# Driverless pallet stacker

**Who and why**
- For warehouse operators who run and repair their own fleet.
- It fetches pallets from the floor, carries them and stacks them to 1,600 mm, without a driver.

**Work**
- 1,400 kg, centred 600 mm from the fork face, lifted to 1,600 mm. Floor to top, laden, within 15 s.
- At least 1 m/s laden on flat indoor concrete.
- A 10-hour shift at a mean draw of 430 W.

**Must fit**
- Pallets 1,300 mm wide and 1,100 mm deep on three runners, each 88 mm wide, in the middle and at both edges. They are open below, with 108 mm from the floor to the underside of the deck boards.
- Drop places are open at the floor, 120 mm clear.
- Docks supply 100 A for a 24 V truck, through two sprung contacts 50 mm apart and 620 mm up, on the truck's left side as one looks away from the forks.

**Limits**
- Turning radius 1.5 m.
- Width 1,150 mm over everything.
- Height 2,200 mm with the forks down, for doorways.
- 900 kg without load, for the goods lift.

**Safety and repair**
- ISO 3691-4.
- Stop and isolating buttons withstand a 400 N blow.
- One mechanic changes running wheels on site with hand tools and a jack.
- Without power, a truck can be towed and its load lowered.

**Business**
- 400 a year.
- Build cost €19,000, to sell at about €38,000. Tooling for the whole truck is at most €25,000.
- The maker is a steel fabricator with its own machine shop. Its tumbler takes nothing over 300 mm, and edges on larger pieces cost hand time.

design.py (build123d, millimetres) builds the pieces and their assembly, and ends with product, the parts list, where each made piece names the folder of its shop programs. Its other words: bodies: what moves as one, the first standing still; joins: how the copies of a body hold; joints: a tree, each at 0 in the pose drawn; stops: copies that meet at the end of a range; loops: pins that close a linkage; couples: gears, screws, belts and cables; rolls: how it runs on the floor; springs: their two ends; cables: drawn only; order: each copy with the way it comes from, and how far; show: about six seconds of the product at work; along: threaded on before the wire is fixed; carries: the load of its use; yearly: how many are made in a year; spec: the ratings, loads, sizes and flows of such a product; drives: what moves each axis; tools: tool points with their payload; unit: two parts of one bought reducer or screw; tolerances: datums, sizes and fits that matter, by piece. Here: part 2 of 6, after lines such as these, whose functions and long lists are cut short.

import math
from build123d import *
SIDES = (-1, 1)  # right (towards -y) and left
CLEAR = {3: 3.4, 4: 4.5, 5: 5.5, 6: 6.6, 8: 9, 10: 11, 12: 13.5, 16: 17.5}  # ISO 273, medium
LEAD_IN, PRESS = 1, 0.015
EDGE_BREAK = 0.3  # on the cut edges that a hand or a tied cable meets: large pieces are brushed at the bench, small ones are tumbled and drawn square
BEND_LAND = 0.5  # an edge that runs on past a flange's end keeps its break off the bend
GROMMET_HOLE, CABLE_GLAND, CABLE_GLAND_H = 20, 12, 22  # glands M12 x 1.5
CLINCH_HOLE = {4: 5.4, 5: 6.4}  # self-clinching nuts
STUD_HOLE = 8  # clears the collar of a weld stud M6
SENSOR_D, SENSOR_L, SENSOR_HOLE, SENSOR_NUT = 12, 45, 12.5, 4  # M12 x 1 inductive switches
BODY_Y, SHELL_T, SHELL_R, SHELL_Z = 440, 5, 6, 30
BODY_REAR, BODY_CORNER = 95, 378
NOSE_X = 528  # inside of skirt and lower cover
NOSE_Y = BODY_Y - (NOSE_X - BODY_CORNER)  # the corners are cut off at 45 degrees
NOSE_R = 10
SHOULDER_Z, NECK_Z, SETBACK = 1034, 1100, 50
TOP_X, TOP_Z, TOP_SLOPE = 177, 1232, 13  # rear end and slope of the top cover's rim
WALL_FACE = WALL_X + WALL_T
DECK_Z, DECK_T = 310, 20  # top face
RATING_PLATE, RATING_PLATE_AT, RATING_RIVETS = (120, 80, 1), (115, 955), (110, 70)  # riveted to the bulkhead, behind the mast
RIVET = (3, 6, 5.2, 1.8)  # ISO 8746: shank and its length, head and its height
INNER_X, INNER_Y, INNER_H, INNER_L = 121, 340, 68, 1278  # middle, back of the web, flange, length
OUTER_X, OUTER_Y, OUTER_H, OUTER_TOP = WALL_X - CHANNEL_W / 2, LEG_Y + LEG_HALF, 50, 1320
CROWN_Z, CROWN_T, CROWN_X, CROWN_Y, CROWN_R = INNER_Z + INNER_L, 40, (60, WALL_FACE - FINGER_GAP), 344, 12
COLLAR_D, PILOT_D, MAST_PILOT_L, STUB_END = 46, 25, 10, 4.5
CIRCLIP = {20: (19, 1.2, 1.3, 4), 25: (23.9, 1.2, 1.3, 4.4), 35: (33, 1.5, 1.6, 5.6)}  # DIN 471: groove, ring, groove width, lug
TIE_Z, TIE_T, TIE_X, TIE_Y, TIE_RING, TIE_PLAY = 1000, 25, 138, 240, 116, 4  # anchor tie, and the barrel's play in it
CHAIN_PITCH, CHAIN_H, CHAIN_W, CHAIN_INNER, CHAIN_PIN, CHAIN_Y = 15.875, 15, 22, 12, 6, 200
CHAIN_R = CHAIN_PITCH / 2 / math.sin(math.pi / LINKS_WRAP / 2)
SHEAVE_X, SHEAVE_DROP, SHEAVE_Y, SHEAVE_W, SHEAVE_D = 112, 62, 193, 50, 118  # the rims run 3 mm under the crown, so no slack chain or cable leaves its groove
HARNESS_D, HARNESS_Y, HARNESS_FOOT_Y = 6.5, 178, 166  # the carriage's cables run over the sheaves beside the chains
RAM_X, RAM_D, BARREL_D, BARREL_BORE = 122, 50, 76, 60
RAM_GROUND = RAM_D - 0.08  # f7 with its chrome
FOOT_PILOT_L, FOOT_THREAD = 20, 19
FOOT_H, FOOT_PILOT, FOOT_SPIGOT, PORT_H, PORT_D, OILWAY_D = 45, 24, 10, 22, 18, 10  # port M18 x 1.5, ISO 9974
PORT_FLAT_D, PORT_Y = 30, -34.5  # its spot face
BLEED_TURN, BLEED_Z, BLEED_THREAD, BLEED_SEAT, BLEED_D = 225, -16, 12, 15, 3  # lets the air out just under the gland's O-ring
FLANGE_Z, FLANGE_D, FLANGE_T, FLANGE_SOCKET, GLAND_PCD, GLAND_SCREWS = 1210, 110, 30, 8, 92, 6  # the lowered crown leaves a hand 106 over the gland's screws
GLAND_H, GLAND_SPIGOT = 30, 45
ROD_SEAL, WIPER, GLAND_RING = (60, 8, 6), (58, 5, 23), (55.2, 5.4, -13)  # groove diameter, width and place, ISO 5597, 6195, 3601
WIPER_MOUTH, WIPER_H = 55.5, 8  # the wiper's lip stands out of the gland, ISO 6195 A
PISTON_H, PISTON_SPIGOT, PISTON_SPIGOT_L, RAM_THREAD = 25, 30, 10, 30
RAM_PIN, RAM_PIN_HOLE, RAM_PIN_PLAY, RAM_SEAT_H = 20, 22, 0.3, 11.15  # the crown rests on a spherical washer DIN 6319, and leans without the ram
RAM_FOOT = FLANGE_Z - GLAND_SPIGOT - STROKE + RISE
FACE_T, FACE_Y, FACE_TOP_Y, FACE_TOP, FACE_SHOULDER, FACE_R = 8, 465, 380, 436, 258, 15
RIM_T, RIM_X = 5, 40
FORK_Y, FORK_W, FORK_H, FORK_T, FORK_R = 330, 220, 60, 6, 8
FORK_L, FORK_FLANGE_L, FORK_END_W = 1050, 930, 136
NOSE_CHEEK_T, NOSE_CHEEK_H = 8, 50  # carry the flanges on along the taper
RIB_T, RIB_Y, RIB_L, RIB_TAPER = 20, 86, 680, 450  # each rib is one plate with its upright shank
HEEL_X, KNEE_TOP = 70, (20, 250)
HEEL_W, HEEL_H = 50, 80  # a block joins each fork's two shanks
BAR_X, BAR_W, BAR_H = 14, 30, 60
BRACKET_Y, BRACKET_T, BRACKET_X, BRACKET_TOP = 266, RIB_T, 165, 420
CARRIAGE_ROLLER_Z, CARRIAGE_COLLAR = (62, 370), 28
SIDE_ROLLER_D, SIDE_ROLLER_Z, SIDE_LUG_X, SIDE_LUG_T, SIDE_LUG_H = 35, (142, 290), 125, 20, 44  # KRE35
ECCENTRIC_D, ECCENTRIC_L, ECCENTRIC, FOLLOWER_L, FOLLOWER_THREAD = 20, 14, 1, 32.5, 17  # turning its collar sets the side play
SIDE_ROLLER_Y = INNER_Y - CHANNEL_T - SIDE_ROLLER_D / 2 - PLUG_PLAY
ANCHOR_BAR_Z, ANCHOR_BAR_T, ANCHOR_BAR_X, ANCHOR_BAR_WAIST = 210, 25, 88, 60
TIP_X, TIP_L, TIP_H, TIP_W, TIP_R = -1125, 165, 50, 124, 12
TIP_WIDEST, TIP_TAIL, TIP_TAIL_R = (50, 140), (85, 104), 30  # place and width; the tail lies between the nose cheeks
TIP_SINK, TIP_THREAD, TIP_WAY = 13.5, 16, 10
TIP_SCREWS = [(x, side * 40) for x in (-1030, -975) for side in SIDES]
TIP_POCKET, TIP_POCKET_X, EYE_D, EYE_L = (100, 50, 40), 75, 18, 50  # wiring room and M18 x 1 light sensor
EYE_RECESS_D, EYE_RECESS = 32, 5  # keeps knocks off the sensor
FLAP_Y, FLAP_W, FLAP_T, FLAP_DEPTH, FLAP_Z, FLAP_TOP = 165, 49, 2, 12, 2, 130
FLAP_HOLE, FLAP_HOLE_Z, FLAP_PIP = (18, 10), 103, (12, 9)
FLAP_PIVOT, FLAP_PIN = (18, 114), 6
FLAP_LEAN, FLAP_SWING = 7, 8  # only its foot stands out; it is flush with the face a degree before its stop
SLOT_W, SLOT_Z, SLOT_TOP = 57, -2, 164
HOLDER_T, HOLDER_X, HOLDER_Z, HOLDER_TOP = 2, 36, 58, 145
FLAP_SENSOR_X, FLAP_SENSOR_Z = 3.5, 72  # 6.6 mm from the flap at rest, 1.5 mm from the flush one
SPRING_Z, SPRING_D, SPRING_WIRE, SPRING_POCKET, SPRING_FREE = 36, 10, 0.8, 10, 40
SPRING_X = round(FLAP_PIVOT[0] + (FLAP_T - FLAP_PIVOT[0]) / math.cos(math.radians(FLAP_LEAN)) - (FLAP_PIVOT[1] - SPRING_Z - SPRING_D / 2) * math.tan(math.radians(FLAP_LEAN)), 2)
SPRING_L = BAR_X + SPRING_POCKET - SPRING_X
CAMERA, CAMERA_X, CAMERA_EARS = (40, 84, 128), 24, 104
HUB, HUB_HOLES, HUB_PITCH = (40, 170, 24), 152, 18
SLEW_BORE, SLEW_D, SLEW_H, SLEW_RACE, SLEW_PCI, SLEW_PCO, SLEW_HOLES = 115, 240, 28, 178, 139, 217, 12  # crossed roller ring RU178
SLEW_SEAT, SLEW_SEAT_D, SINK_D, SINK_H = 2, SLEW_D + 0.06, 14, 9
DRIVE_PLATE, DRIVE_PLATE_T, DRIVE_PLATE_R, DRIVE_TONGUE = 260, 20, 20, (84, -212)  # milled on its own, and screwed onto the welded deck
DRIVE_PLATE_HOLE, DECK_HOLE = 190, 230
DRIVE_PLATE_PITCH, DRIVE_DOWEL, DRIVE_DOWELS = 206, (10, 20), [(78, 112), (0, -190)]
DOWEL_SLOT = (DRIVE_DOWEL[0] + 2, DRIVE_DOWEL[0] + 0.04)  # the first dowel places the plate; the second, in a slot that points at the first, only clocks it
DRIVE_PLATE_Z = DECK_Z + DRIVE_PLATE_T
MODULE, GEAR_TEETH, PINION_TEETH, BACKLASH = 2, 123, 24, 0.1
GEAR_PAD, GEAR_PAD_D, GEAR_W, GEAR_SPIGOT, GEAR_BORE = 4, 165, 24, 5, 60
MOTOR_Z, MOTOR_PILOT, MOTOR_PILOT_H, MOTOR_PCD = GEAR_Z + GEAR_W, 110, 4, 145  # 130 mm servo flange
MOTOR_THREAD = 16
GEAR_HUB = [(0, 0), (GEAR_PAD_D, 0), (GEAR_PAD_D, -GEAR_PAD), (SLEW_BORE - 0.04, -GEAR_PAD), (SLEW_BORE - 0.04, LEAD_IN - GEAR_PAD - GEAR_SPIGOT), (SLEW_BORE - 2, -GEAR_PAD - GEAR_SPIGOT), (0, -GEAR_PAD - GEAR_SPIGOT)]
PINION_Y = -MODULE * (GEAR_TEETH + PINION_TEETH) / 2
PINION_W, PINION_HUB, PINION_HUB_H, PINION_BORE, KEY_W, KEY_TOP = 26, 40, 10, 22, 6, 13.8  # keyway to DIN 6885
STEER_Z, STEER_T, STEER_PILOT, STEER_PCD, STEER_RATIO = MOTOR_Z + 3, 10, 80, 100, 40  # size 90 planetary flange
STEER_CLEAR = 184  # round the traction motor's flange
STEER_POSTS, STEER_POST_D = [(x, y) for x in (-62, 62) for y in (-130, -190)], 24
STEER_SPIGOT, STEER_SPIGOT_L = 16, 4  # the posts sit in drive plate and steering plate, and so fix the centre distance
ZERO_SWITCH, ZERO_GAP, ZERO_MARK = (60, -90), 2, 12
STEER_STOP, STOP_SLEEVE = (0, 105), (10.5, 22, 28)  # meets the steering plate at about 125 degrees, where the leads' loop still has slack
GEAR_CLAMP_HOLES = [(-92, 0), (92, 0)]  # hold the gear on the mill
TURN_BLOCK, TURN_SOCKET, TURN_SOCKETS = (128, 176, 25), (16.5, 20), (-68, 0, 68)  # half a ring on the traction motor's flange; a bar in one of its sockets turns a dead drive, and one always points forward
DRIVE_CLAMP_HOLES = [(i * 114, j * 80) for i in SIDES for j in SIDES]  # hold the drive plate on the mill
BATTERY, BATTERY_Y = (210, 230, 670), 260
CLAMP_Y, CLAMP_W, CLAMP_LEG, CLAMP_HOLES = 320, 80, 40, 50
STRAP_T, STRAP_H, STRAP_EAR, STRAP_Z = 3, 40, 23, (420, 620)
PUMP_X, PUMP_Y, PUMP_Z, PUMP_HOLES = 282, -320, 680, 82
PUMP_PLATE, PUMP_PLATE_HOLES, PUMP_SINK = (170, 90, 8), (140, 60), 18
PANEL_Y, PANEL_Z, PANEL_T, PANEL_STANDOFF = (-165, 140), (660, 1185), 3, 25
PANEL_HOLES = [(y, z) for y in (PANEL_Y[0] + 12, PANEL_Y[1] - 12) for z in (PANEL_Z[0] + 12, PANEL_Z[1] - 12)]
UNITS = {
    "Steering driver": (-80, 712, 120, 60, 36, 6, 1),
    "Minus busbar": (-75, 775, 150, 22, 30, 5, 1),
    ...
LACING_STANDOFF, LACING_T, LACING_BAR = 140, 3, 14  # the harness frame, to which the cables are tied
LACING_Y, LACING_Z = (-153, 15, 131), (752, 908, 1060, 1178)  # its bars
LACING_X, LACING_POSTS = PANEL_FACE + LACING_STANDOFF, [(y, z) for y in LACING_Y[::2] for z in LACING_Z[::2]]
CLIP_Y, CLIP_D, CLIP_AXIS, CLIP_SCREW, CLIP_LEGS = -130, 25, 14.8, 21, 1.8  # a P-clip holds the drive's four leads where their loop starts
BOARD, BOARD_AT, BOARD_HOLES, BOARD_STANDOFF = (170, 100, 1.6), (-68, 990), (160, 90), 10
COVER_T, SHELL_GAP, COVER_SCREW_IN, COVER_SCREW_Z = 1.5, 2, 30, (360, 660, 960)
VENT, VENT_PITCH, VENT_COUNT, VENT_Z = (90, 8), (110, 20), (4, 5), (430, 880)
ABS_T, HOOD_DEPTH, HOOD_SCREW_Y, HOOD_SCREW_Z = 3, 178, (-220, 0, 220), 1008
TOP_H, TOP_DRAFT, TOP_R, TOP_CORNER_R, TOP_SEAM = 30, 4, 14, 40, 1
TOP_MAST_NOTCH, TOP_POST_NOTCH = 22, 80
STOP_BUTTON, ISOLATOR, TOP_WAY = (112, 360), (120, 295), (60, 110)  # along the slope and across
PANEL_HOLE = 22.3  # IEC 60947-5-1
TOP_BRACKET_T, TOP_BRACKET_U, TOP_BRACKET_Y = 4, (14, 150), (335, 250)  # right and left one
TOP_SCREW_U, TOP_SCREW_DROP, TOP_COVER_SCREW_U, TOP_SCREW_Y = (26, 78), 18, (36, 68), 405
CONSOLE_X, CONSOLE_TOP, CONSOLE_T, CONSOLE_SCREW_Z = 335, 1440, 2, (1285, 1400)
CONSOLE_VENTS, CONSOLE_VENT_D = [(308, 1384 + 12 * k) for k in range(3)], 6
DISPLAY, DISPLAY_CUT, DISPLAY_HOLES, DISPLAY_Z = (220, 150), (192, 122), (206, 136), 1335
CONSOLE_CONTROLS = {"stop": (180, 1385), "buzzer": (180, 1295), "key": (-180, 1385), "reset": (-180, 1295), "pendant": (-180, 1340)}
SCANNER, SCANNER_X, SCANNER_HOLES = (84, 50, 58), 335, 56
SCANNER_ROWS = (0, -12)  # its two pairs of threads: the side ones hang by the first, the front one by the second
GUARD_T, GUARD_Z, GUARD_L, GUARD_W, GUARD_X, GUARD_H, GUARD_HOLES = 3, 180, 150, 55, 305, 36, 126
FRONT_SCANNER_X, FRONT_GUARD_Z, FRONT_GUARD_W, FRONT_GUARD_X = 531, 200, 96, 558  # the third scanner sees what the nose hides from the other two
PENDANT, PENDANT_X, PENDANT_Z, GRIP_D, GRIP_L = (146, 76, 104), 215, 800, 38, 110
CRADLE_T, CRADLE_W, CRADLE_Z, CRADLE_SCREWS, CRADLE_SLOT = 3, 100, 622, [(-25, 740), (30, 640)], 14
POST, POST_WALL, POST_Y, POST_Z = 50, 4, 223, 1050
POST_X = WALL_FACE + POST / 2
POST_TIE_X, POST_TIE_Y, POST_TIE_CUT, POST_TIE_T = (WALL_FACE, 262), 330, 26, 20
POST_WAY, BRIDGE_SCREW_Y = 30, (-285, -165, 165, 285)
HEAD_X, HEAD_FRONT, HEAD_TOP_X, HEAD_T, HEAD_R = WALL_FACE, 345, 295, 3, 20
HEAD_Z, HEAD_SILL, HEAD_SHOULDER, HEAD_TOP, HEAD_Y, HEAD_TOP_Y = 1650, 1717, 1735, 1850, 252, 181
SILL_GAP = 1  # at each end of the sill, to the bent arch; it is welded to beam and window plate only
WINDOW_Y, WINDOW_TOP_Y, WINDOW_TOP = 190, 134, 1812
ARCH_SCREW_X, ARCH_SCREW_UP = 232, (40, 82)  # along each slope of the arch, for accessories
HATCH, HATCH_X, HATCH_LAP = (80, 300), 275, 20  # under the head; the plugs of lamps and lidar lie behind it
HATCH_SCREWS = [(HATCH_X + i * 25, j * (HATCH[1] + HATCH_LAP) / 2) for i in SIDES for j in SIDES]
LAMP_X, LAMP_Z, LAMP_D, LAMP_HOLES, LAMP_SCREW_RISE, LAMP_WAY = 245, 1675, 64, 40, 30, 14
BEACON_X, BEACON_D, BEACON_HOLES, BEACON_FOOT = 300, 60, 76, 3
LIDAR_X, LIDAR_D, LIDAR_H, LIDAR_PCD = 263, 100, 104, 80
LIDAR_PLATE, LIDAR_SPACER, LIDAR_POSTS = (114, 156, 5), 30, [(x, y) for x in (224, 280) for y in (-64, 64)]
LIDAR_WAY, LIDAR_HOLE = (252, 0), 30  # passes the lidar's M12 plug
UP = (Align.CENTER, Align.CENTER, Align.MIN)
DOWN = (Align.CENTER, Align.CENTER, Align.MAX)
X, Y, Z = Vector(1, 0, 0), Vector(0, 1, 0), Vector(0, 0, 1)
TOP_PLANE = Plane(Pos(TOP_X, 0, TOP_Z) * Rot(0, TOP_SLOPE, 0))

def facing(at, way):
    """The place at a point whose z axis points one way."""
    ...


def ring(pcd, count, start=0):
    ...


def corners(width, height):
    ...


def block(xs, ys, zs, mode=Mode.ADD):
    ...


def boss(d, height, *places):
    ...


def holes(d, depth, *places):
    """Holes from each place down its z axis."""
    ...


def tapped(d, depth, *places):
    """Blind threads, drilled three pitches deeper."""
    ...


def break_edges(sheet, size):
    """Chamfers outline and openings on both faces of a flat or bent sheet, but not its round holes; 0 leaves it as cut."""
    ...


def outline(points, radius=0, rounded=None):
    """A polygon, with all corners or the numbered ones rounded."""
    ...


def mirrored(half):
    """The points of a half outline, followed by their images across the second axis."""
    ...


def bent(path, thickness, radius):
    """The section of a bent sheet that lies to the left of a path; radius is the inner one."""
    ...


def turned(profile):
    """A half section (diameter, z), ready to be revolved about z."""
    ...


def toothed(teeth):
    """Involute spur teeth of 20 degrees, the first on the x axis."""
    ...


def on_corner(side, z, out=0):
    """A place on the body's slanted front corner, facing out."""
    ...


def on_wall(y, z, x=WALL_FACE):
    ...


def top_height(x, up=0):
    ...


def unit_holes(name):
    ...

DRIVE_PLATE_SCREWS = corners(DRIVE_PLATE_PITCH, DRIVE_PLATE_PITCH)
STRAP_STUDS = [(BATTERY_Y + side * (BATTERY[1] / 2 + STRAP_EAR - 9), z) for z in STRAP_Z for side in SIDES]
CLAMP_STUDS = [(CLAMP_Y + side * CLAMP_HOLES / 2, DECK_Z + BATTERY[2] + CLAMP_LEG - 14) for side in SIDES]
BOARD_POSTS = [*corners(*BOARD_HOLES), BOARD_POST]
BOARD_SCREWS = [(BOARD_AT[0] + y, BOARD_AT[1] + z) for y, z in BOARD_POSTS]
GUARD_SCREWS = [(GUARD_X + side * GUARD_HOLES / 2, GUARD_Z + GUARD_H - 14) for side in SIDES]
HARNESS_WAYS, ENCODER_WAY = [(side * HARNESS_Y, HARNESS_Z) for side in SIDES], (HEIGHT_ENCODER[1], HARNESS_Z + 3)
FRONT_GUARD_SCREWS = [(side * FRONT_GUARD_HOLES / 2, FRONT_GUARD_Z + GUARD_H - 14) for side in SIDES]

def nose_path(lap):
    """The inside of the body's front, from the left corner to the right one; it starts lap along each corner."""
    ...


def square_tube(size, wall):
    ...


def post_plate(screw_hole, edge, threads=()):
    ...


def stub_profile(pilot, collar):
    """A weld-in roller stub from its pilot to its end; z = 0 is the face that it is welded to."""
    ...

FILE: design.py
def make_cylinder_foot():
    spigot, top = BARREL_BORE - 0.2, FOOT_H + FOOT_SPIGOT
    with BuildPart() as foot:
        revolve(turned([(0, -FOOT_PILOT_L), (FOOT_PILOT - 2, -FOOT_PILOT_L), (FOOT_PILOT, LEAD_IN - FOOT_PILOT_L), (FOOT_PILOT, 0), (BARREL_D - 1, 0), (BARREL_D, 0.5), (BARREL_D, FOOT_H - 3), (BARREL_D - 6, FOOT_H), (spigot, FOOT_H), (spigot, top - LEAD_IN), (spigot - 2, top), (0, top)]), Axis.Z)
        tapped(10, FOOT_THREAD, facing((0, 0, -FOOT_PILOT_L), -Z))
        holes(OILWAY_D, top - PORT_H + 8, (0, 0, top))
        port = facing((0, PORT_Y, PORT_H), -Y)
        holes(PORT_FLAT_D, BARREL_D / 2 + PORT_Y, facing((0, -BARREL_D / 2, PORT_H), -Y))
        holes(PORT_D, 16, port)
        holes(PORT_D - 1.5, 21, port)
        holes(OILWAY_D - 2, -PORT_Y, port)
    return foot.part


BLEED = Rot(0, 0, BLEED_TURN) * facing((FLANGE_D / 2, 0, BLEED_Z), X)


def make_cylinder_flange():
    """z = 0 is its top face."""
    socket, floor = BARREL_D + 0.3, FLANGE_SOCKET - FLANGE_T
    with BuildPart() as flange:
        revolve(turned([(BARREL_BORE + 2, 0), (FLANGE_D - 1, 0), (FLANGE_D, -0.5), (FLANGE_D, 0.5 - FLANGE_T), (FLANGE_D - 1, -FLANGE_T), (socket, -FLANGE_T), (socket, floor), (BARREL_BORE, floor), (BARREL_BORE, -3)]), Axis.Z)
        tapped(8, 17, *ring(GLAND_PCD, GLAND_SCREWS, 15))
        holes(6, BLEED_THREAD, BLEED)
        revolve(BLEED * turned([(0, 0), (5, 0), (5, -BLEED_SEAT), (0, -BLEED_SEAT - 1.5)]), BLEED.z_axis, mode=Mode.SUBTRACT)  # the drill's point is the seat
        holes(BLEED_D, (FLANGE_D - BARREL_BORE) / 2 + 1, BLEED)
    return flange.part


def make_gland():
    """Guides the ram and carries its seal and wiper. z = 0 lies on the flange."""
    guide, spigot, neck, step = RAM_D + 0.08, BARREL_BORE - 0.1, BARREL_BORE - 1, FLANGE_SOCKET - FLANGE_T + 2

    def groove(face, d, width, z):
        return [(face, z), (d, z), (d, z + width), (face, z + width)]

    bore = [(guide + 1, -GLAND_SPIGOT), (guide, 0.5 - GLAND_SPIGOT), *groove(guide, *ROD_SEAL), *groove(guide, *WIPER)[:3], (WIPER_MOUTH, WIPER[1] + WIPER[2]), (WIPER_MOUTH, GLAND_H)]
    outside = [(neck - 2, -GLAND_SPIGOT), (neck, LEAD_IN - GLAND_SPIGOT), (neck, step), (spigot, step + LEAD_IN), *groove(spigot, *GLAND_RING), (spigot, 0), (FLANGE_D - 1, 0), (FLANGE_D, 0.5), (FLANGE_D, GLAND_H - 1), (FLANGE_D - 2, GLAND_H)]
    with BuildPart() as gland:
        revolve(turned(outside + bore[::-1]), Axis.Z)
        holes(CLEAR[8], GLAND_H, *((x, y, GLAND_H) for x, y in ring(GLAND_PCD, GLAND_SCREWS, 15)))
    return gland.part


def make_ram():
    """A spigot centres the guide on its foot; the pin on its head keeps it under the crown."""
    spigot, shoulder, top = PISTON_SPIGOT - 0.04, CROWN_Z - RAM_SEAT_H - RAM_FOOT, CROWN_Z + CROWN_T + RAM_PIN_PLAY - RAM_FOOT
    foot = [(0, -PISTON_SPIGOT_L), (spigot - 2 * LEAD_IN, -PISTON_SPIGOT_L), (spigot, LEAD_IN - PISTON_SPIGOT_L), (spigot, 0), (RAM_GROUND - 2 * LEAD_IN, 0), (RAM_GROUND, LEAD_IN)]
    head = [(RAM_GROUND, shoulder - 4 * LEAD_IN), (RAM_GROUND - 3 * LEAD_IN, shoulder), (RAM_PIN, shoulder), (RAM_PIN, top - LEAD_IN), (RAM_PIN - 2 * LEAD_IN, top), (0, top)]
    with BuildPart() as ram:
        revolve(turned(foot + head), Axis.Z)
        tapped(16, RAM_THREAD, facing((0, 0, -PISTON_SPIGOT_L), -Z))
        tapped(10, RAM_THREAD, (0, 0, top))
    return ram.part


def make_ram_guide():
    """Runs in the barrel, lets the oil pass and stops the ram against the gland."""
    with BuildPart() as guide:
        boss(BARREL_BORE - 0.6, PISTON_H)
        chamfer(guide.edges().filter_by(GeomType.CIRCLE), LEAD_IN)
        holes(CLEAR[16], PISTON_H, (0, 0, PISTON_H))
        holes(PISTON_SPIGOT, PISTON_SPIGOT_L + 0.5, (0, 0, PISTON_H))
        holes(4, PISTON_H, *((x, y, PISTON_H) for x, y in ring(RAM_D + 2, 4, 45)))
    return guide.part


# Carriage and forks; z = 0 is the forks' top

FACE_HALF = [(FACE_Y, -FORK_H), (FACE_Y, FACE_SHOULDER), (FACE_TOP_Y, FACE_TOP)]


def make_carriage_face(edge=EDGE_BREAK):
    with BuildPart() as face:
        with BuildSketch(Plane.YZ):
            add(outline(mirrored(FACE_HALF), FACE_R, range(1, 5)))
            with Locations(*((side * FORK_Y, -FORK_T) for side in SIDES)):
                RectangleRounded(FORK_W - 2 * FORK_T - 2, 2 * FORK_H, 4, align=(Align.CENTER, Align.MAX), mode=Mode.SUBTRACT)  # for the legs and the fork ribs
            with Locations(*((side * FLAP_Y, SLOT_Z) for side in SIDES)):
                RectangleRounded(SLOT_W, SLOT_TOP - SLOT_Z, 4, align=(Align.CENTER, Align.MIN), mode=Mode.SUBTRACT)
        extrude(amount=FACE_T)
        break_edges(face, edge)
    return face.part


def make_carriage_rim(edge=EDGE_BREAK):
    with BuildPart() as rim:
        extrude(Plane.YZ.offset(FACE_T) * bent(mirrored(FACE_HALF), RIM_T, FACE_R - RIM_T), RIM_X - FACE_T)
        holes(5, RIM_T, *((CAMERA_X, side * CAMERA_EARS / 2, FACE_TOP) for side in SIDES))
        holes(12, RIM_T, (CAMERA_X, 0, FACE_TOP))
        break_edges(rim, edge)
    return rim.part


def make_cross_bar():
    with BuildPart() as bar:
        block((0, BAR_W), (BRACKET_T - BRACKET_Y, BRACKET_Y - BRACKET_T), (-FORK_T, BAR_H - FORK_T))
        holes(SPRING_D + 1, SPRING_POCKET, *(facing((0, side * FLAP_Y, SPRING_Z), -X) for side in SIDES))
        tapped(5, 9, *((BAR_W / 2, side * HUB_HOLES / 2, BAR_H - FORK_T) for side in SIDES))
    return bar.part


RIB_SIDE = [(FACE_T, -FORK_T), (-RIB_L, -FORK_T), (-RIB_L, -FORK_H / 2), (RIB_TAPER - RIB_L, -FORK_H), (HEEL_X, -FORK_H)]
HEEL_Y = (BRACKET_Y, FORK_Y + RIB_Y - RIB_T / 2)


def make_roller_bracket(edge=EDGE_BREAK):
    """The fork's inner rib and the shank that carries the rollers."""
    shank = [(HEEL_X, -2 * FORK_T), (BRACKET_X, 0), (BRACKET_X, BRACKET_TOP), (FACE_T, BRACKET_TOP)]
    with BuildPart() as bracket:
        with BuildSketch(Plane.XZ):
            add(outline(RIB_SIDE + shank, 20, range(4, 8)))
        extrude(amount=BRACKET_T / 2, both=True)
        holes(PILOT_D, BRACKET_T, *(facing((INNER_X, BRACKET_T / 2, z), Y) for z in CARRIAGE_ROLLER_Z))
        break_edges(bracket, edge)
    return bracket.part


def make_heel_block():
    with BuildPart() as heel:
        block((0, HEEL_W), (0, HEEL_Y[1] - HEEL_Y[0]), (0, HEEL_H))
    return heel.part


def make_carriage_stub():
    with BuildPart() as stub:
        revolve(turned(stub_profile(BRACKET_T - 2, CARRIAGE_COLLAR)), Axis.Z)
    return stub.part


def make_side_roller_lug():
    """Origin on its hole's axis; x points to the channel's web."""
    root, half, tip = BRACKET_Y - SIDE_ROLLER_Y, SIDE_LUG_H / 2, SIDE_ROLLER_D / 2 - 2
    with BuildPart() as lug:
        extrude(outline([(root, -half), (tip, -half), (tip, half), (root, half)], 12, (1, 2)), SIDE_LUG_T / 2, both=True)
        holes(ECCENTRIC_D, SIDE_LUG_T, (0, 0, SIDE_LUG_T / 2))
    return lug.part


BAR_WAYS = [(CAMERA_X, 0), *((SHEAVE_X - CHAIN_R, side * HARNESS_FOOT_Y) for side in SIDES)]


def make_anchor_bar():
    half = [(BRACKET_Y - BRACKET_T, FACE_T), (BRACKET_Y - BRACKET_T, ANCHOR_BAR_X), (HARNESS_FOOT_Y - 20, ANCHOR_BAR_X), (TIE_RING - 8, ANCHOR_BAR_WAIST)]
    with BuildPart() as bar:
        extrude(outline([(x, y) for y, x in mirrored(half)], 20, (2, 3, 4, 5)), ANCHOR_BAR_T)
        holes(CLEAR[16], ANCHOR_BAR_T, *((SHEAVE_X - CHAIN_R, side * CHAIN_Y, ANCHOR_BAR_T) for side in SIDES))
        holes(CABLE_GLAND, ANCHOR_BAR_T, *((x, y, ANCHOR_BAR_T) for x, y in BAR_WAYS))
    return bar.part


NOSE_TAPER = math.atan2((FORK_W - FORK_END_W) / 2, FORK_L - FORK_FLANGE_L)
NOSE_CHEEK_L = (FORK_L - FORK_FLANGE_L) / math.cos(NOSE_TAPER)


def make_fork(edge=EDGE_BREAK):
    half, flat = FORK_W / 2, FORK_W / 2 - FORK_R - FORK_T - BEND_LAND
    tongue = [(flat, -FORK_FLANGE_L), (flat, -FORK_FLANGE_L - (half - flat) / math.tan(NOSE_TAPER)), (FORK_END_W / 2, -FORK_L)]
    with BuildPart() as fork:
        extrude(Plane.YZ * bent([(half, -FORK_H), (half, 0), (-half, 0), (-half, -FORK_H)], FORK_T, FORK_R), -FORK_FLANGE_L)
        extrude(outline([(x, y) for y, x in mirrored(tongue)]), -FORK_T)
        with Locations(*TIP_SCREWS):
            CounterSinkHole(CLEAR[6] / 2, TIP_SINK / 2, FORK_T, 90)
        break_edges(fork, edge)
    return fork.part


def make_nose_cheek():
    """A flat bar with two like mitres. Origin at the root of its outer face, at half height."""
    length, skew = NOSE_CHEEK_L, NOSE_CHEEK_T * math.tan(NOSE_TAPER)
    with BuildPart() as cheek:
        extrude(outline([(0, 0), (-length, 0), (-length - skew, -NOSE_CHEEK_T), (-skew, -NOSE_CHEEK_T)]), NOSE_CHEEK_H / 2, both=True)
    return cheek.part


def make_fork_rib(edge=EDGE_BREAK):
    """The outer one, with its knee behind the face."""
    knee = [(HEEL_X, HEEL_H), KNEE_TOP, (FACE_T, KNEE_TOP[1])]
    with BuildPart() as rib:
        extrude(Plane.XZ * outline(RIB_SIDE + knee, 20, (4, 5)), RIB_T / 2, both=True)
        break_edges(rib, edge)
    return rib.part


def make_fork_tip():
    """Origin in the middle of its front edge, in the face that lies under the fork."""
    length, width, depth = TIP_POCKET
    with BuildPart() as tip:
        half = [(TIP_W / 2, 0), (TIP_WIDEST[1] / 2, TIP_WIDEST[0]), (TIP_TAIL[1] / 2, TIP_TAIL[0]), (TIP_TAIL[1] / 2, TIP_L)]
        with BuildSketch() as plan:
            add(outline([(x, y) for y, x in mirrored(half)], TIP_R, (0, 1, 3, 4, 6, 7)))
            fillet(plan.vertices().filter_by_position(Axis.X, TIP_TAIL[0] - 1, TIP_TAIL[0] + 1), TIP_TAIL_R)
        extrude(amount=-TIP_H)
        with BuildSketch(Plane.XY.offset(-TIP_H)):
            with Locations((TIP_POCKET_X, 0)):
                RectangleRounded(length, width, 10)
        extrude(amount=depth, mode=Mode.SUBTRACT)
        tapped(6, TIP_THREAD, *((x - TIP_X, y) for x, y in TIP_SCREWS))
        holes(EYE_RECESS_D, EYE_RECESS, facing((0, 0, -TIP_H / 2), -X))
        holes(EYE_D, TIP_POCKET_X, facing((0, 0, -TIP_H / 2), -X))
        holes(TIP_WAY, TIP_L - TIP_POCKET_X, facing((TIP_L, 0, -TIP_H / 2), X))
    return tip.part


FLAP_REST = Pos(FLAP_PIVOT[0], 0, FLAP_PIVOT[1]) * Rot(0, FLAP_LEAN, 0) * Pos(-FLAP_PIVOT[0], 0, -FLAP_PIVOT[1])
SPRING_STUD_Z = round((FLAP_REST.inverse() * Pos(SPRING_X + 4, 0, SPRING_Z)).position.Z, 1)


def make_flap():
    """As the pallet leaves it, flush with the face that takes the push. At rest its ears lie on the holder's back."""
    x, z = FLAP_PIVOT
    half, ear = FLAP_W / 2, HOLDER_X + FLAP_T
    stops = [(FLAP_REST.inverse() * Pos(HOLDER_X - HOLDER_T, 0, FLAP_TOP + rise)).position for rise in (-6, 2)]
    with BuildPart() as flap:
        extrude(Pos(0, 0, FLAP_Z) * bent([(ear, half), (0, half), (0, -half), (ear, -half)], FLAP_T, FLAP_T), FLAP_TOP - FLAP_Z)
        extrude(Plane.XZ * outline([(FLAP_DEPTH, 0), (ear, 0), (ear, stops[1].Z), *((p.X, p.Z) for p in stops[::-1]), (x + 8, z - 12), (FLAP_DEPTH, z - 28)]), FLAP_W, both=True, mode=Mode.SUBTRACT)
        block((0, FLAP_T), (-FLAP_PIP[0] / 2, FLAP_PIP[0] / 2), (FLAP_TOP, FLAP_TOP + FLAP_PIP[1]))
        fillet(flap.edges().filter_by(Axis.X).group_by(Axis.Z)[-1], 4)
        with BuildSketch(Plane.YZ):
            with Locations((0, FLAP_HOLE_Z)):
                SlotOverall(*FLAP_HOLE, rotation=90)
        extrude(amount=FLAP_T, mode=Mode.SUBTRACT)
        holes(FLAP_PIN + 0.2, FLAP_T, *(facing((x, side * half, z), Y * side) for side in SIDES))
        holes(6, FLAP_T, facing((0, 0, SPRING_STUD_Z), -X))  # a flush stud centres the spring
    return flap.part


def make_flap_holder():
    half = SLOT_W / 2
    with BuildPart() as holder:
        extrude(Pos(0, 0, HOLDER_Z) * bent([(0, -half), (HOLDER_X, -half), (HOLDER_X, half), (0, half)], HOLDER_T, HOLDER_T), HOLDER_TOP - HOLDER_Z)
        holes(FLAP_PIN + 0.2, HOLDER_T, *(facing((FLAP_PIVOT[0], side * half, FLAP_PIVOT[1]), Y * side) for side in SIDES))
        holes(SENSOR_HOLE, HOLDER_T, facing((HOLDER_X, 0, FLAP_SENSOR_Z), X))
    return holder.part


def make_flap_spring():
    with BuildPart() as spring:
        boss(SPRING_D, SPRING_L)
        holes(SPRING_D - 2 * SPRING_WIRE, SPRING_L, (0, 0, SPRING_L))
    return spring.part


# Steering


def dowel_slot():
    (x0, y0), (x1, y1) = DRIVE_DOWELS
    with BuildSketch() as slot:
        with Locations((x1, y1)):
            SlotOverall(*DOWEL_SLOT, rotation=math.degrees(math.atan2(y0 - y1, x0 - x1)))
    return slot.sketch


def make_drive_plate():
    """Carries the slewing ring and the steering's posts. Origin on the steering axis, in the top face."""
    half, (tongue, end) = DRIVE_PLATE / 2, DRIVE_TONGUE
    with BuildPart() as plate:
        extrude(outline(mirrored([(tongue, end), (tongue, -half), (half, -half), (half, half)]), DRIVE_PLATE_R), -DRIVE_PLATE_T)
        holes(DRIVE_PLATE_HOLE, DRIVE_PLATE_T, (0, 0))
        holes(SLEW_SEAT_D, SLEW_SEAT, (0, 0))  # centres the slewing ring
        holes(8, DRIVE_PLATE_T, *ring(SLEW_PCO, SLEW_HOLES))
        holes(10, DRIVE_PLATE_T, *STEER_POSTS)
        holes(STEER_SPIGOT, STEER_SPIGOT_L + 1, *STEER_POSTS)
        holes(CLEAR[10], DRIVE_PLATE_T, *DRIVE_PLATE_SCREWS)
        holes(DRIVE_DOWEL[0], DRIVE_PLATE_T, DRIVE_DOWELS[0])
        extrude(dowel_slot(), -DRIVE_PLATE_T, mode=Mode.SUBTRACT)
        holes(CLEAR[6], DRIVE_PLATE_T, *DRIVE_CLAMP_HOLES)
    return plate.part


def make_steering_gear():
    """Sits on the slewing ring and carries the traction motor. z = 0 is the teeth's lower face."""
    with BuildPart() as gear:
        extrude(toothed(GEAR_TEETH), GEAR_W, dir=Z)
        revolve(turned(GEAR_HUB), Axis.Z)
        holes(GEAR_BORE, GEAR_W + GEAR_PAD + GEAR_SPIGOT, (0, 0, GEAR_W))
        holes(MOTOR_PILOT, MOTOR_PILOT_H, (0, 0, GEAR_W))
        with Locations(*((x, y, GEAR_W) for x, y in ring(SLEW_PCI, SLEW_HOLES))):
            CounterBoreHole(CLEAR[8] / 2, SINK_D / 2, SINK_H)
        tapped(8, MOTOR_THREAD, *((x, y, GEAR_W) for x, y in ring(MOTOR_PCD, 4, 45)))
        holes(10, GEAR_W, (*STEER_STOP, GEAR_W))
        holes(CLEAR[6], GEAR_W, *((x, y, GEAR_W) for x, y in GEAR_CLAMP_HOLES))
        holes(ZERO_MARK, GEAR_W, (*ZERO_SWITCH, GEAR_W))  # marks straight ahead
    return gear.part


def make_pinion():
    top = PINION_W + PINION_HUB_H
    with BuildPart() as pinion:
        extrude(toothed(PINION_TEETH), PINION_W, dir=Z)
        boss(PINION_HUB, top)
        holes(PINION_BORE, top, (0, 0, top))
        block((0, KEY_TOP), (-KEY_W / 2, KEY_W / 2), (0, top), Mode.SUBTRACT)
    return pinion.part

def make_steering_plate():
    """Origin on the steering axis."""
    (left, _), (right, far) = STEER_POSTS[0], STEER_POSTS[-1]
    edge, inner = 18, ZERO_SWITCH[1] + 16
    with BuildPart() as plate:
        with BuildSketch():
            add(outline([(left - edge, inner), (left - edge, far - edge), (right + edge, far - edge), (right + edge, inner)], 12))
            Circle(STEER_CLEAR / 2, mode=Mode.SUBTRACT)
        extrude(amount=STEER_T)
        holes(STEER_PILOT, STEER_T, (0, PINION_Y, STEER_T))
        holes(6, STEER_T, *((x, PINION_Y + y, STEER_T) for x, y in ring(STEER_PCD, 4, 45)))
        holes(CLEAR[10], STEER_T, *((x, y, STEER_T) for x, y in STEER_POSTS))
        holes(STEER_SPIGOT, STEER_SPIGOT_L + 1, *(facing((x, y, 0), -Z) for x, y in STEER_POSTS))
        holes(SENSOR_D, STEER_T, (*ZERO_SWITCH, STEER_T))
    return plate.part


def make_steering_post():
    """z = 0 stands on the drive plate."""
    height, spigot = STEER_Z - DRIVE_PLATE_Z, STEER_SPIGOT - 0.04
    foot = [(CLEAR[10], -STEER_SPIGOT_L), (spigot - 1, -STEER_SPIGOT_L), (spigot, 0.5 - STEER_SPIGOT_L), (spigot, 0), (STEER_POST_D - 1, 0), (STEER_POST_D, 0.5)]
    with BuildPart() as post:
        revolve(turned([*foot, *((d, height - z) for d, z in foot[::-1])]), Axis.Z)
    return post.part


def make_turning_block():
    """Origin on the steering axis, on the traction motor's flange."""
    (bore, d, thickness), (socket, depth) = TURN_BLOCK, TURN_SOCKET
    with BuildPart() as turning:
        with BuildSketch():
            Circle(d / 2)
            Circle(bore / 2, mode=Mode.SUBTRACT)
            Rectangle(d, 2 * d, align=(Align.MIN, Align.CENTER), mode=Mode.INTERSECT)
        extrude(amount=thickness)
        holes(CLEAR[8], thickness, *((x, y, thickness) for x, y in ring(MOTOR_PCD, 4, 45)[::3]))
        holes(socket, depth, *(Rot(0, 0, turn) * facing((d / 2, 0, thickness / 2), X) for turn in TURN_SOCKETS))
    return turning.part


# Carriers inside the body


def make_battery_strap():
    half, out = BATTERY[1] / 2, BATTERY[0]
    path = [(STRAP_T, -half - STRAP_EAR), (STRAP_T, -half - STRAP_T), (out + STRAP_T, -half - STRAP_T)]
    with BuildPart() as strap:
        extrude(bent([*path, *((x, -y) for x, y in path[::-1])], STRAP_T, STRAP_T), STRAP_H / 2, both=True)
        holes(STUD_HOLE, STRAP_T, *(on_wall(y - BATTERY_Y, 0, STRAP_T) for y, _ in STRAP_STUDS[:2]))
    return strap.part


def make_battery_clamp():
    with BuildPart() as clamp:
        extrude(Plane.XZ * bent([(0, CLAMP_LEG), (0, 0), (CLAMP_LEG, 0)], STRAP_T, STRAP_T), CLAMP_W / 2, both=True)
        holes(STUD_HOLE, STRAP_T, *(on_wall(y - CLAMP_Y, z - DECK_Z - BATTERY[2], STRAP_T) for y, z in CLAMP_STUDS))
    return clamp.part


def make_pump_plate():
    width, height, thickness = PUMP_PLATE
    with BuildPart() as plate:
        with BuildSketch():
            RectangleRounded(width, height, 8)
        extrude(amount=thickness)
        holes(STUD_HOLE, thickness, *((x, y, thickness) for x, y in corners(*PUMP_PLATE_HOLES)))
        with Locations(*(facing((side * PUMP_HOLES / 2, 0, 0), -Z) for side in SIDES)):
            CounterSinkHole(CLEAR[8] / 2, PUMP_SINK / 2, thickness, 90)
    return plate.part


def make_electronics_plate():
    (y0, y1), (z0, z1) = PANEL_Y, PANEL_Z
    with BuildPart() as plate:
        extrude(outline([(y0, z0), (y1, z0), (y1, z1), (y0, z1)], 6), -PANEL_T)
        holes(CLEAR[6], PANEL_T, *PANEL_HOLES, *LACING_POSTS)
        holes(CLINCH_HOLE[5], PANEL_T, *(spot for name in UNITS for spot in unit_holes(name)))
        holes(3, PANEL_T, *BOARD_SCREWS)
        holes(GROMMET_HOLE, PANEL_T, ENCODER_WAY)
    return plate.part


def make_harness_frame(edge=EDGE_BREAK):
    """The plugs are reached through its windows."""
    half = LACING_BAR / 2

    def pane(ys, zs, inset):
        (y0, y1), (z0, z1) = ys, zs
        return outline([(y0 + inset, z0 + inset), (y1 - inset, z0 + inset), (y1 - inset, z1 - inset), (y0 + inset, z1 - inset)], half - 1)

    with BuildPart() as frame:
        with BuildSketch():
            add(pane((LACING_Y[0], LACING_Y[-1]), (LACING_Z[0], LACING_Z[-1]), -half))
            for ys in zip(LACING_Y, LACING_Y[1:]):
                for zs in zip(LACING_Z, LACING_Z[1:]):
                    add(pane(ys, zs, half), mode=Mode.SUBTRACT)
        extrude(amount=LACING_T)
        holes(CLEAR[6], LACING_T, *((y, z, LACING_T) for y, z in LACING_POSTS))
        holes(5, LACING_T, (CLIP_Y + CLIP_SCREW, LACING_Z[1], LACING_T))
        break_edges(frame, edge)
    return frame.part


def make_distribution_board():
    width, height, thickness = BOARD
    with BuildPart() as board:
        Box(width, height, thickness, align=UP)
        holes(3.2, thickness, *((x, y, thickness) for x, y in BOARD_POSTS))
    return board.part


# Covers


def make_lower_cover(edge=EDGE_BREAK):
    """The body's front. z = 0 is the floor."""
    foot = DECK_Z + SHELL_GAP
    with BuildPart() as cover:
        extrude(Pos(0, 0, foot) * bent(nose_path(8), COVER_T, NOSE_R), SHOULDER_Z - 10 - foot)
        holes(CLEAR[6], COVER_T, *(on_corner(side, z, COVER_T) for side in SIDES for z in COVER_SCREW_Z))
        holes(CLINCH_HOLE[4], COVER_T, *(on_wall(y, HOOD_SCREW_Z, NOSE_X + COVER_T) for y in HOOD_SCREW_Y))
        with BuildSketch(Plane.YZ.offset(NOSE_X)):
            with Locations(*((0, z) for z in VENT_Z)):
                with GridLocations(*VENT_PITCH, *VENT_COUNT):
                    SlotOverall(*VENT)
        extrude(amount=COVER_T, mode=Mode.SUBTRACT)
        break_edges(cover, edge)
    return cover.part


def hood_form(skin=0):
    """The solid that the upper cover is drawn over, or with skin the cover's outside; it runs past the trim lines."""
    run, reach = 30, BODY_Y + 30
    lift = skin * math.tan(math.atan2(SETBACK, NECK_Z - SHOULDER_Z) / 2) * 0.85
    with BuildPart() as form:
        sections = []
        for z, out in ((SHOULDER_Z - 90, COVER_T), (SHOULDER_Z + lift, COVER_T), (NECK_Z + lift, COVER_T - SETBACK), (TOP_Z, COVER_T - SETBACK)):
            nose = NOSE_X + out + skin
            waist = NOSE_Y + (COVER_T + skin) * math.tan(math.pi / 8)
            foot = nose - (reach - waist)
            back = BODY_CORNER - SETBACK - 2 * run
            sections.append(Pos(0, 0, z) * outline([(back, -reach), (foot, -reach), (nose, -waist), (nose, waist), (foot, reach), (back, reach)], NOSE_R + COVER_T + skin, (2, 3)))
        loft(sections, ruled=True)
    return form.part


def make_upper_cover():
    """Steps back from the lower cover, which it laps, to the top cover's rim."""
    with BuildPart() as cover:
        add(hood_form(ABS_T))
        add(hood_form(), mode=Mode.SUBTRACT)
        with Locations(TOP_PLANE):
            Box(1000, 2 * BODY_Y, HOOD_DEPTH, align=DOWN, mode=Mode.INTERSECT)
        holes(CLEAR[5], ABS_T, *(on_wall(y, HOOD_SCREW_Z, NOSE_X + COVER_T + ABS_T) for y in HOOD_SCREW_Y))
    return cover.part


TOP_L = round((NOSE_X - SETBACK + COVER_T + ABS_T - TOP_X) / math.cos(math.radians(TOP_SLOPE)))
TOP_HOLES = [(STOP_BUTTON[0], -STOP_BUTTON[1]), STOP_BUTTON, ISOLATOR]


def top_form(skin=0, below=0):
    """The solid that the top cover is drawn over, or with skin the cover's outside; it runs past the rear trim line."""
    inset = ABS_T - skin
    half, nose, cut = BODY_Y - inset, TOP_L - inset, NOSE_X - BODY_CORNER - inset * 0.6
    plan = outline([(-60, -half), (nose - cut, -half), (nose, cut - half), (nose, half - cut), (nose - cut, half), (-60, half)])
    with BuildPart() as form:
        extrude(plan, TOP_H - inset, taper=TOP_DRAFT)
        if below:
            extrude(plan, -below, taper=-TOP_DRAFT)
        fillet([e for e in form.edges() if e.bounding_box().size.Z > 5 and e.center().X > 0], TOP_CORNER_R - inset)
        fillet([e for e in form.edges().group_by(Axis.Z)[-1] if e.center().X > -40], TOP_R - inset)
    return form.part


def top_notches():
    """The rear edge's cut-out for mast and posts, from left to right."""
    inner, outer = POST_Y - POST / 2 - 2, POST_Y + POST / 2 + 2
    half = [(OUTER_Y + 4, -20), (OUTER_Y + 4, TOP_MAST_NOTCH), (outer, TOP_MAST_NOTCH), (outer, TOP_POST_NOTCH), (inner, TOP_POST_NOTCH), (inner, TOP_MAST_NOTCH)]
    return outline([(u, y) for y, u in mirrored(half)], 5, (1, 3, 4, 7, 8, 10))


def make_top_cover():
    """z = 0 is its rim, x runs down the slope."""
    with BuildPart() as cover:
        add(top_form(ABS_T))
        add(top_form(), mode=Mode.SUBTRACT)
        block((-100, 0), (-BODY_Y - 1, BODY_Y + 1), (-1, TOP_H + 1), Mode.SUBTRACT)
        split(bisect_by=Plane.XY.offset(TOP_SEAM))
        extrude(top_notches(), TOP_H + 1, mode=Mode.SUBTRACT)
        holes(23, ABS_T, *((u, y, TOP_H) for u, y in TOP_HOLES))
        holes(25, ABS_T, *((TOP_WAY[0], side * TOP_WAY[1], TOP_H) for side in SIDES))
        holes(CLEAR[6], ABS_T, *((u, side * TOP_SCREW_Y, TOP_H) for side in SIDES for u in TOP_COVER_SCREW_U))
    return cover.part


def top_bracket(side):
    """Carries the top cover and takes the blow on its buttons; it lies as the top cover does."""
    (rear, front), inner = TOP_BRACKET_U, -TOP_BRACKET_Y[side > 0]
    wall, top = SHELL_T - BODY_Y, TOP_H - ABS_T
    with BuildPart() as bracket:
        extrude(Plane.YZ.offset(rear) * bent([(inner, top), (wall, top), (wall, -2 * TOP_SCREW_DROP)], TOP_BRACKET_T, TOP_R), front - rear, dir=X)
        block((rear, TOP_MAST_NOTCH + 2), (-OUTER_Y - 4, inner), (0, top), Mode.SUBTRACT)
        holes(CLINCH_HOLE[5], TOP_BRACKET_T, *(facing((u, wall, -TOP_SCREW_DROP), -Y) for u in TOP_SCREW_U), *((u, -TOP_SCREW_Y, top) for u in TOP_COVER_SCREW_U))
        holes(PANEL_HOLE, TOP_BRACKET_T, *((u, -abs(y), top) for u, y in TOP_HOLES if y * side > 0))
        if side > 0:
            mirror(about=Plane.XZ, mode=Mode.REPLACE)
    return bracket.part


def make_right_top_bracket():
    return top_bracket(-1)


def make_left_top_bracket():
    return top_bracket(1)


def make_console(edge=EDGE_BREAK):
    """Wraps round the posts above the top cover and carries display and controls. z = 0 is the floor."""
    half, rear, radius = POST_Y + POST / 2 + CONSOLE_T, WALL_FACE + 6, 2 * CONSOLE_T
    outer = radius + CONSOLE_T
    flat, foot = CONSOLE_X - outer, top_height(CONSOLE_X - outer, TOP_H + 1)
    with BuildPart() as console:
        extrude(Pos(0, 0, foot) * bent([(rear, -half), (CONSOLE_X, -half), (CONSOLE_X, half), (rear, half)], CONSOLE_T, radius), CONSOLE_TOP - outer - BEND_LAND - foot)
        extrude(Plane.XZ * outline([(flat - 2, foot), (rear, top_height(rear, TOP_H + 1.5)), (rear, foot)]), half, both=True, mode=Mode.SUBTRACT)
        extrude(Plane.XZ * bent([(CONSOLE_X, CONSOLE_TOP - 20), (CONSOLE_X, CONSOLE_TOP), (WALL_FACE + POST + 1, CONSOLE_TOP)], CONSOLE_T, radius), half - outer - 2, both=True)
        block((flat, CONSOLE_X), (-DISPLAY_CUT[0] / 2, DISPLAY_CUT[0] / 2), (DISPLAY_Z - DISPLAY_CUT[1] / 2, DISPLAY_Z + DISPLAY_CUT[1] / 2), Mode.SUBTRACT)
        holes(CLINCH_HOLE[4], CONSOLE_T, *(on_wall(y, DISPLAY_Z + z, CONSOLE_X) for y, z in corners(*DISPLAY_HOLES)))
        holes(PANEL_HOLE, CONSOLE_T, *(on_wall(y, z, CONSOLE_X) for y, z in CONSOLE_CONTROLS.values()))
        holes(CLEAR[4], CONSOLE_T, *(facing((POST_X, side * half, z), Y * side) for side in SIDES for z in CONSOLE_SCREW_Z))
        holes(CONSOLE_VENT_D, CONSOLE_T, *(facing((x, side * half, z), Y * side) for side in SIDES for x, z in CONSOLE_VENTS))
        break_edges(console, edge)
    return console.part


def scanner_guard(side):
    """A roof with a lip; the scanner hangs under it. Origin on the side plate, under the roof."""
    half, top = GUARD_L / 2, GUARD_T
    with BuildPart() as guard:
        extrude(Plane.YZ * bent([(-GUARD_W, 0), (0, 0), (0, GUARD_H)], GUARD_T, GUARD_T), half, both=True)
        extrude(outline([(-half, -12), (-half, -GUARD_W), (SCANNER_X - GUARD_X - SCANNER[0] / 2 - 4, -GUARD_W)]), top, mode=Mode.SUBTRACT)
        fillet([e for e in guard.edges().filter_by(Axis.Z) if e.center().Y < 1 - GUARD_W], 12)
        holes(CLEAR[5], GUARD_T, *(facing((x - GUARD_X, -GUARD_T, z - GUARD_Z), -Y) for x, z in GUARD_SCREWS))
        holes(CLEAR[5], GUARD_T, *((SCANNER_X - GUARD_X + i * SCANNER_HOLES / 2, -GUARD_W / 2, top) for i in SIDES))
        if side > 0:
            mirror(about=Plane.XZ, mode=Mode.REPLACE)
    return guard.part


def make_right_scanner_guard():
    return scanner_guard(-1)


def make_left_scanner_guard():
    return scanner_guard(1)


def make_front_scanner_guard():
    """Its lip lies inside the skirt, and its roof comes out through the window. z = 0 is under the roof."""
    lip = NOSE_X - GUARD_T
    with BuildPart() as guard:
        extrude(Plane.XZ * bent([(lip, GUARD_H), (lip, 0), (FRONT_GUARD_X, 0)], GUARD_T, GUARD_T), FRONT_GUARD_W / 2, both=True)
        fillet(guard.edges().filter_by(Axis.Z).group_by(Axis.X)[-1], 12)
        holes(CLINCH_HOLE[5], GUARD_T, *(on_wall(y, z - FRONT_GUARD_Z, NOSE_X) for y, z in FRONT_GUARD_SCREWS))
        holes(CLEAR[5], GUARD_T, *((FRONT_SCANNER_X - SCANNER_ROWS[1], side * SCANNER_HOLES / 2, GUARD_T) for side in SIDES))
    return guard.part


def make_pendant_cradle():
    """The pendant stands on its shelf, with the grip in the eye. Origin on the side plate, under the pendant."""
    depth = PENDANT[1]
    with BuildPart() as cradle:
        extrude(Plane.YZ * bent([(0, CRADLE_Z - PENDANT_Z), (0, 0), (6 - depth, 0)], CRADLE_T, CRADLE_T), CRADLE_W / 2, both=True)
        fillet(cradle.edges().filter_by(Axis.Y).group_by(Axis.Z)[0], 20)
        holes(GRIP_D + 2, CRADLE_T, (0, -depth / 2 - 3, 0))
        block((-CRADLE_SLOT / 2, CRADLE_SLOT / 2), (-depth, -depth / 2), (-CRADLE_T, 0), Mode.SUBTRACT)  # lets the cable out
        holes(CLEAR[5], CRADLE_T, *(facing((x, -CRADLE_T, z - PENDANT_Z), -Y) for x, z in CRADLE_SCREWS))
    return cradle.part


# Sensor bridge; the head's pieces have z = 0 on the floor

HEAD_HALF = [(HEAD_Y, HEAD_Z), (HEAD_Y, HEAD_SHOULDER), (HEAD_TOP_Y, HEAD_TOP)]
HEAD_SLOPES = [Plane(origin=(0, side * HEAD_Y, HEAD_SHOULDER), x_dir=X * -side, z_dir=(0, side * (HEAD_TOP - HEAD_SHOULDER), HEAD_Y - HEAD_TOP_Y)) for side in SIDES]
ARCH_SCREWS = [slope.location * Pos(-side * ARCH_SCREW_X, up) for slope, side in zip(HEAD_SLOPES, SIDES) for up in ARCH_SCREW_UP]


def make_bridge_foot(edge=EDGE_BREAK):
    return post_plate(CLEAR[10], edge)


def make_bridge_post():
    with BuildPart() as post:
        extrude(square_tube(POST, POST_WALL), HEAD_Z - CROWN_Z - 2 * POST_TIE_T)
    return post.part


def make_head_beam(edge=EDGE_BREAK):
    rear = HEAD_X + HEAD_T
    with BuildPart() as beam:
        extrude(Plane.XZ * bent([(rear, HEAD_Z), (HEAD_FRONT, HEAD_Z), (HEAD_FRONT, HEAD_SILL)], HEAD_T, HEAD_T), HEAD_Y - HEAD_T, both=True)
        holes(POST_WAY, HEAD_T, *((POST_X, side * POST_Y, HEAD_Z + HEAD_T) for side in SIDES))
        holes(LAMP_WAY, HEAD_T, on_wall(0, LAMP_Z, HEAD_FRONT))
        holes(CLINCH_HOLE[5], HEAD_T, *(on_wall(side * LAMP_HOLES / 2, LAMP_Z + LAMP_SCREW_RISE, HEAD_FRONT) for side in SIDES))
        holes(CLINCH_HOLE[4], HEAD_T, *((x, y, HEAD_Z + HEAD_T) for x, y in HATCH_SCREWS))
        with BuildSketch(Pos(HATCH_X, 0, HEAD_Z)):
            RectangleRounded(*HATCH, 8)
        extrude(amount=HEAD_T, mode=Mode.SUBTRACT)
        break_edges(beam, edge)
    return beam.part


def make_head_hatch(edge=EDGE_BREAK):
    with BuildPart() as hatch:
        with BuildSketch(Pos(HATCH_X, 0, HEAD_Z)):
            RectangleRounded(HATCH[0] + HATCH_LAP, HATCH[1] + 2 * HATCH_LAP, 8)
        extrude(amount=-COVER_T)
        holes(CLEAR[4], COVER_T, *((x, y, HEAD_Z) for x, y in HATCH_SCREWS))
        break_edges(hatch, edge)
    return hatch.part


def make_head_sill():
    half = HEAD_Y - HEAD_T - SILL_GAP
    with BuildPart() as sill:
        block((HEAD_X + HEAD_T, HEAD_FRONT - HEAD_T), (-half, half), (HEAD_SILL - HEAD_T, HEAD_SILL))
        holes(14, HEAD_T, (BEACON_X, 0, HEAD_SILL))
        holes(3, HEAD_T, *((BEACON_X, side * BEACON_HOLES / 2, HEAD_SILL) for side in SIDES))
        holes(LIDAR_HOLE, HEAD_T, (*LIDAR_WAY, HEAD_SILL))
    return sill.part


def make_head_arch(edge=EDGE_BREAK):
    """Deep beside the beam, and narrowing along its slopes to the lidar's seat."""
    rear = HEAD_X + HEAD_T
    with BuildPart() as arch:
        extrude(Plane.YZ.offset(rear) * bent(mirrored(HEAD_HALF), HEAD_T, HEAD_R - HEAD_T), HEAD_FRONT - rear)
        for side in SIDES:
            low, high = Vector(0, side * HEAD_Y, HEAD_SHOULDER), Vector(0, side * HEAD_TOP_Y, HEAD_TOP)
            slope = Plane(origin=low, x_dir=X, z_dir=X.cross(high - low))
            end = (high - low).length - HEAD_R
            extrude(slope * outline([(HEAD_FRONT, HEAD_R / 2), (HEAD_FRONT, end + 30), (HEAD_TOP_X, end + 30), (HEAD_TOP_X, end)]), HEAD_R, both=True, mode=Mode.SUBTRACT)
        block((HEAD_TOP_X, HEAD_FRONT), (-HEAD_TOP_Y, HEAD_TOP_Y), (HEAD_TOP - 10, HEAD_TOP), Mode.SUBTRACT)
        holes(CLINCH_HOLE[5], HEAD_T, *((x, y, HEAD_TOP) for x, y in LIDAR_POSTS))
        holes(LIDAR_HOLE, HEAD_T, (*LIDAR_WAY, HEAD_TOP))
        holes(3, HEAD_T, *ARCH_SCREWS)
        holes(LAMP_WAY, HEAD_T, *(facing((LAMP_X, side * HEAD_Y, LAMP_Z), Y * side) for side in SIDES))
        holes(CLINCH_HOLE[5], HEAD_T, *(facing((LAMP_X + i * LAMP_HOLES / 2, side * HEAD_Y, LAMP_Z + LAMP_SCREW_RISE), Y * side) for side in SIDES for i in SIDES))
        break_edges(arch, edge)
    return arch.part


def make_head_plate(edge=EDGE_BREAK):
    with BuildPart() as plate:
        with BuildSketch(Plane.YZ):
            add(outline(mirrored(HEAD_HALF), HEAD_R, range(1, 5)))
            add(outline(mirrored([(WINDOW_Y, HEAD_SILL), (WINDOW_TOP_Y, WINDOW_TOP)]), 8), mode=Mode.SUBTRACT)
        extrude(amount=HEAD_T)
        break_edges(plate, edge)
    return plate.part


def make_lidar_plate():
    """Origin on the lidar's axis, in the top face."""
    length, width, thickness = LIDAR_PLATE
    with BuildPart() as plate:
        with BuildSketch():
            RectangleRounded(length, width, 12)
        extrude(amount=-thickness)
        holes(CLEAR[5], thickness, *((x - LIDAR_X, y) for x, y in LIDAR_POSTS))
        holes(CLEAR[4], thickness, *ring(LIDAR_PCD, 3))
        holes(LIDAR_HOLE, thickness, (LIDAR_WAY[0] - LIDAR_X, 0))
    return plate.part


# Standard parts

KEY_SIZE = {3: 2.5, 4: 3, 5: 4, 6: 5, 8: 6, 10: 8, 12: 10, 16: 14}
CAP_HEAD = {3: 5.5, 4: 7, 5: 8.5, 6: 10, 8: 13, 10: 16, 12: 18, 16: 24}
BUTTON_HEAD = {3: 5.7, 4: 7.6, 5: 9.5, 6: 10.5, 8: 14, 10: 17.5}


def hexagon(across):
    with BuildSketch() as sketch:
        RegularPolygon(across / 2, 6, major_radius=False)
    return sketch.sketch


def make_screw(standard):
    """ISO 4762 cap, ISO 7380 button, ISO 10642 countersunk and ISO 4026 set screws, by their designation."""
    kind, size = standard.split(" M")
    d, length = map(int, size.split("x"))
    tip, key = [(0, -length), (d - 1, -length), (d, 0.5 - length)], KEY_SIZE[d]
    if kind == "ISO4762":
        top, head = d, [(d, 0), (CAP_HEAD[d], 0), (CAP_HEAD[d], 0.9 * d), (0.89 * CAP_HEAD[d], d)]
    elif kind == "ISO7380":
        top, key = 0.55 * d, 0.64 * d
        head = [(d, 0), (BUTTON_HEAD[d], 0), (BUTTON_HEAD[d], 0.15 * top), (0.85 * BUTTON_HEAD[d], 0.55 * top), (0.8 * d, top)]
    elif kind == "ISO10642":
        top, key, head = 0, 0.64 * d, [(d, -0.62 * d), (2.24 * d, 0)]
    else:
        top, key, head = 0, d / 2, [(d, 0)]
    with BuildPart() as screw:
        revolve(turned([*tip, *head, (0, top)]), Axis.Z)
        extrude(Pos(0, 0, top) * hexagon(key), -0.4 * d, mode=Mode.SUBTRACT)
    return screw.part


def make_nut(d, across, height):
    with BuildPart() as nut:
        extrude(hexagon(across), height)
        holes(d, height, (0, 0, height))
    return nut.part


def make_sleeve(bore, d, length):
    with BuildPart() as sleeve:
        boss(d, length)
        holes(bore, length, (0, 0, length))
    return sleeve.part


def make_clinch_nut(d):
    """Its shank, below z = 0, is pressed into the sheet."""
    with BuildPart() as nut:
        boss({4: 7.9, 5: 8.7}[d], 2)
        boss(CLINCH_HOLE[d], 0.9, (0, 0, -0.9))
        holes(d, 2.9, (0, 0, 2))
    return nut.part


def make_lock_nut():
    with BuildPart() as nut:
        extrude(hexagon(10), 5.2)
        boss(9, 7)
        holes(6, 7, (0, 0, 7))
    return nut.part


def make_weld_stud(length):
    with BuildPart() as stud:
        boss(7.5, 1)
        boss(6, length)
    return stud.part


def make_cable_gland():
    """Its thread points to -z."""
    with BuildPart() as gland:
        revolve(turned([(0, -8), (CABLE_GLAND, -8), (CABLE_GLAND, 5.5), (16.8, 5.5), (16.8, 16), (CABLE_GLAND, CABLE_GLAND_H), (0, CABLE_GLAND_H)]), Axis.Z)
        extrude(hexagon(15), 3.5)
        holes(7, CABLE_GLAND_H + 8, (0, 0, CABLE_GLAND_H))
    return gland.part


def make_dowel(d, length):
    with BuildPart() as dowel:
        boss(d, length)
        chamfer(dowel.edges().filter_by(GeomType.CIRCLE), d / 10)
    return dowel.part


def make_rivet():
    d, length, head, height = RIVET
    with BuildPart() as rivet:
        boss(head, height)
        fillet(rivet.edges().group_by(Axis.Z)[-1], height - 0.2)
        boss(d, length, (0, 0, -length))
    return rivet.part


def make_rating_plate():
    *size, thickness = RATING_PLATE
    with BuildPart() as plate:
        with BuildSketch():
            RectangleRounded(*size, 4)
        extrude(amount=thickness)
        holes(CLEAR[RIVET[0]], thickness, *((x, y, thickness) for x, y in corners(*RATING_RIVETS)))
    return plate.part


def make_circlip(shaft):
    groove, thickness, _, lug = CIRCLIP[shaft]
    inner, back = groove / 2, 0.68 * lug
    with BuildPart() as clip:
        with BuildSketch():
            with Locations((0, 0.2 * back)):
                Circle(inner + 0.8 * back)
            Rectangle(3 * lug, inner + lug, align=(Align.CENTER, Align.MAX))
            Circle(inner + lug, mode=Mode.INTERSECT)
            Circle(inner, mode=Mode.SUBTRACT)
            Rectangle(0.9 * lug, shaft, align=(Align.CENTER, Align.MAX), mode=Mode.SUBTRACT)
            with Locations(*((side * lug, -inner - 0.3 * lug) for side in SIDES)):
                Circle(1, mode=Mode.SUBTRACT)
        extrude(amount=thickness)
    return clip.part
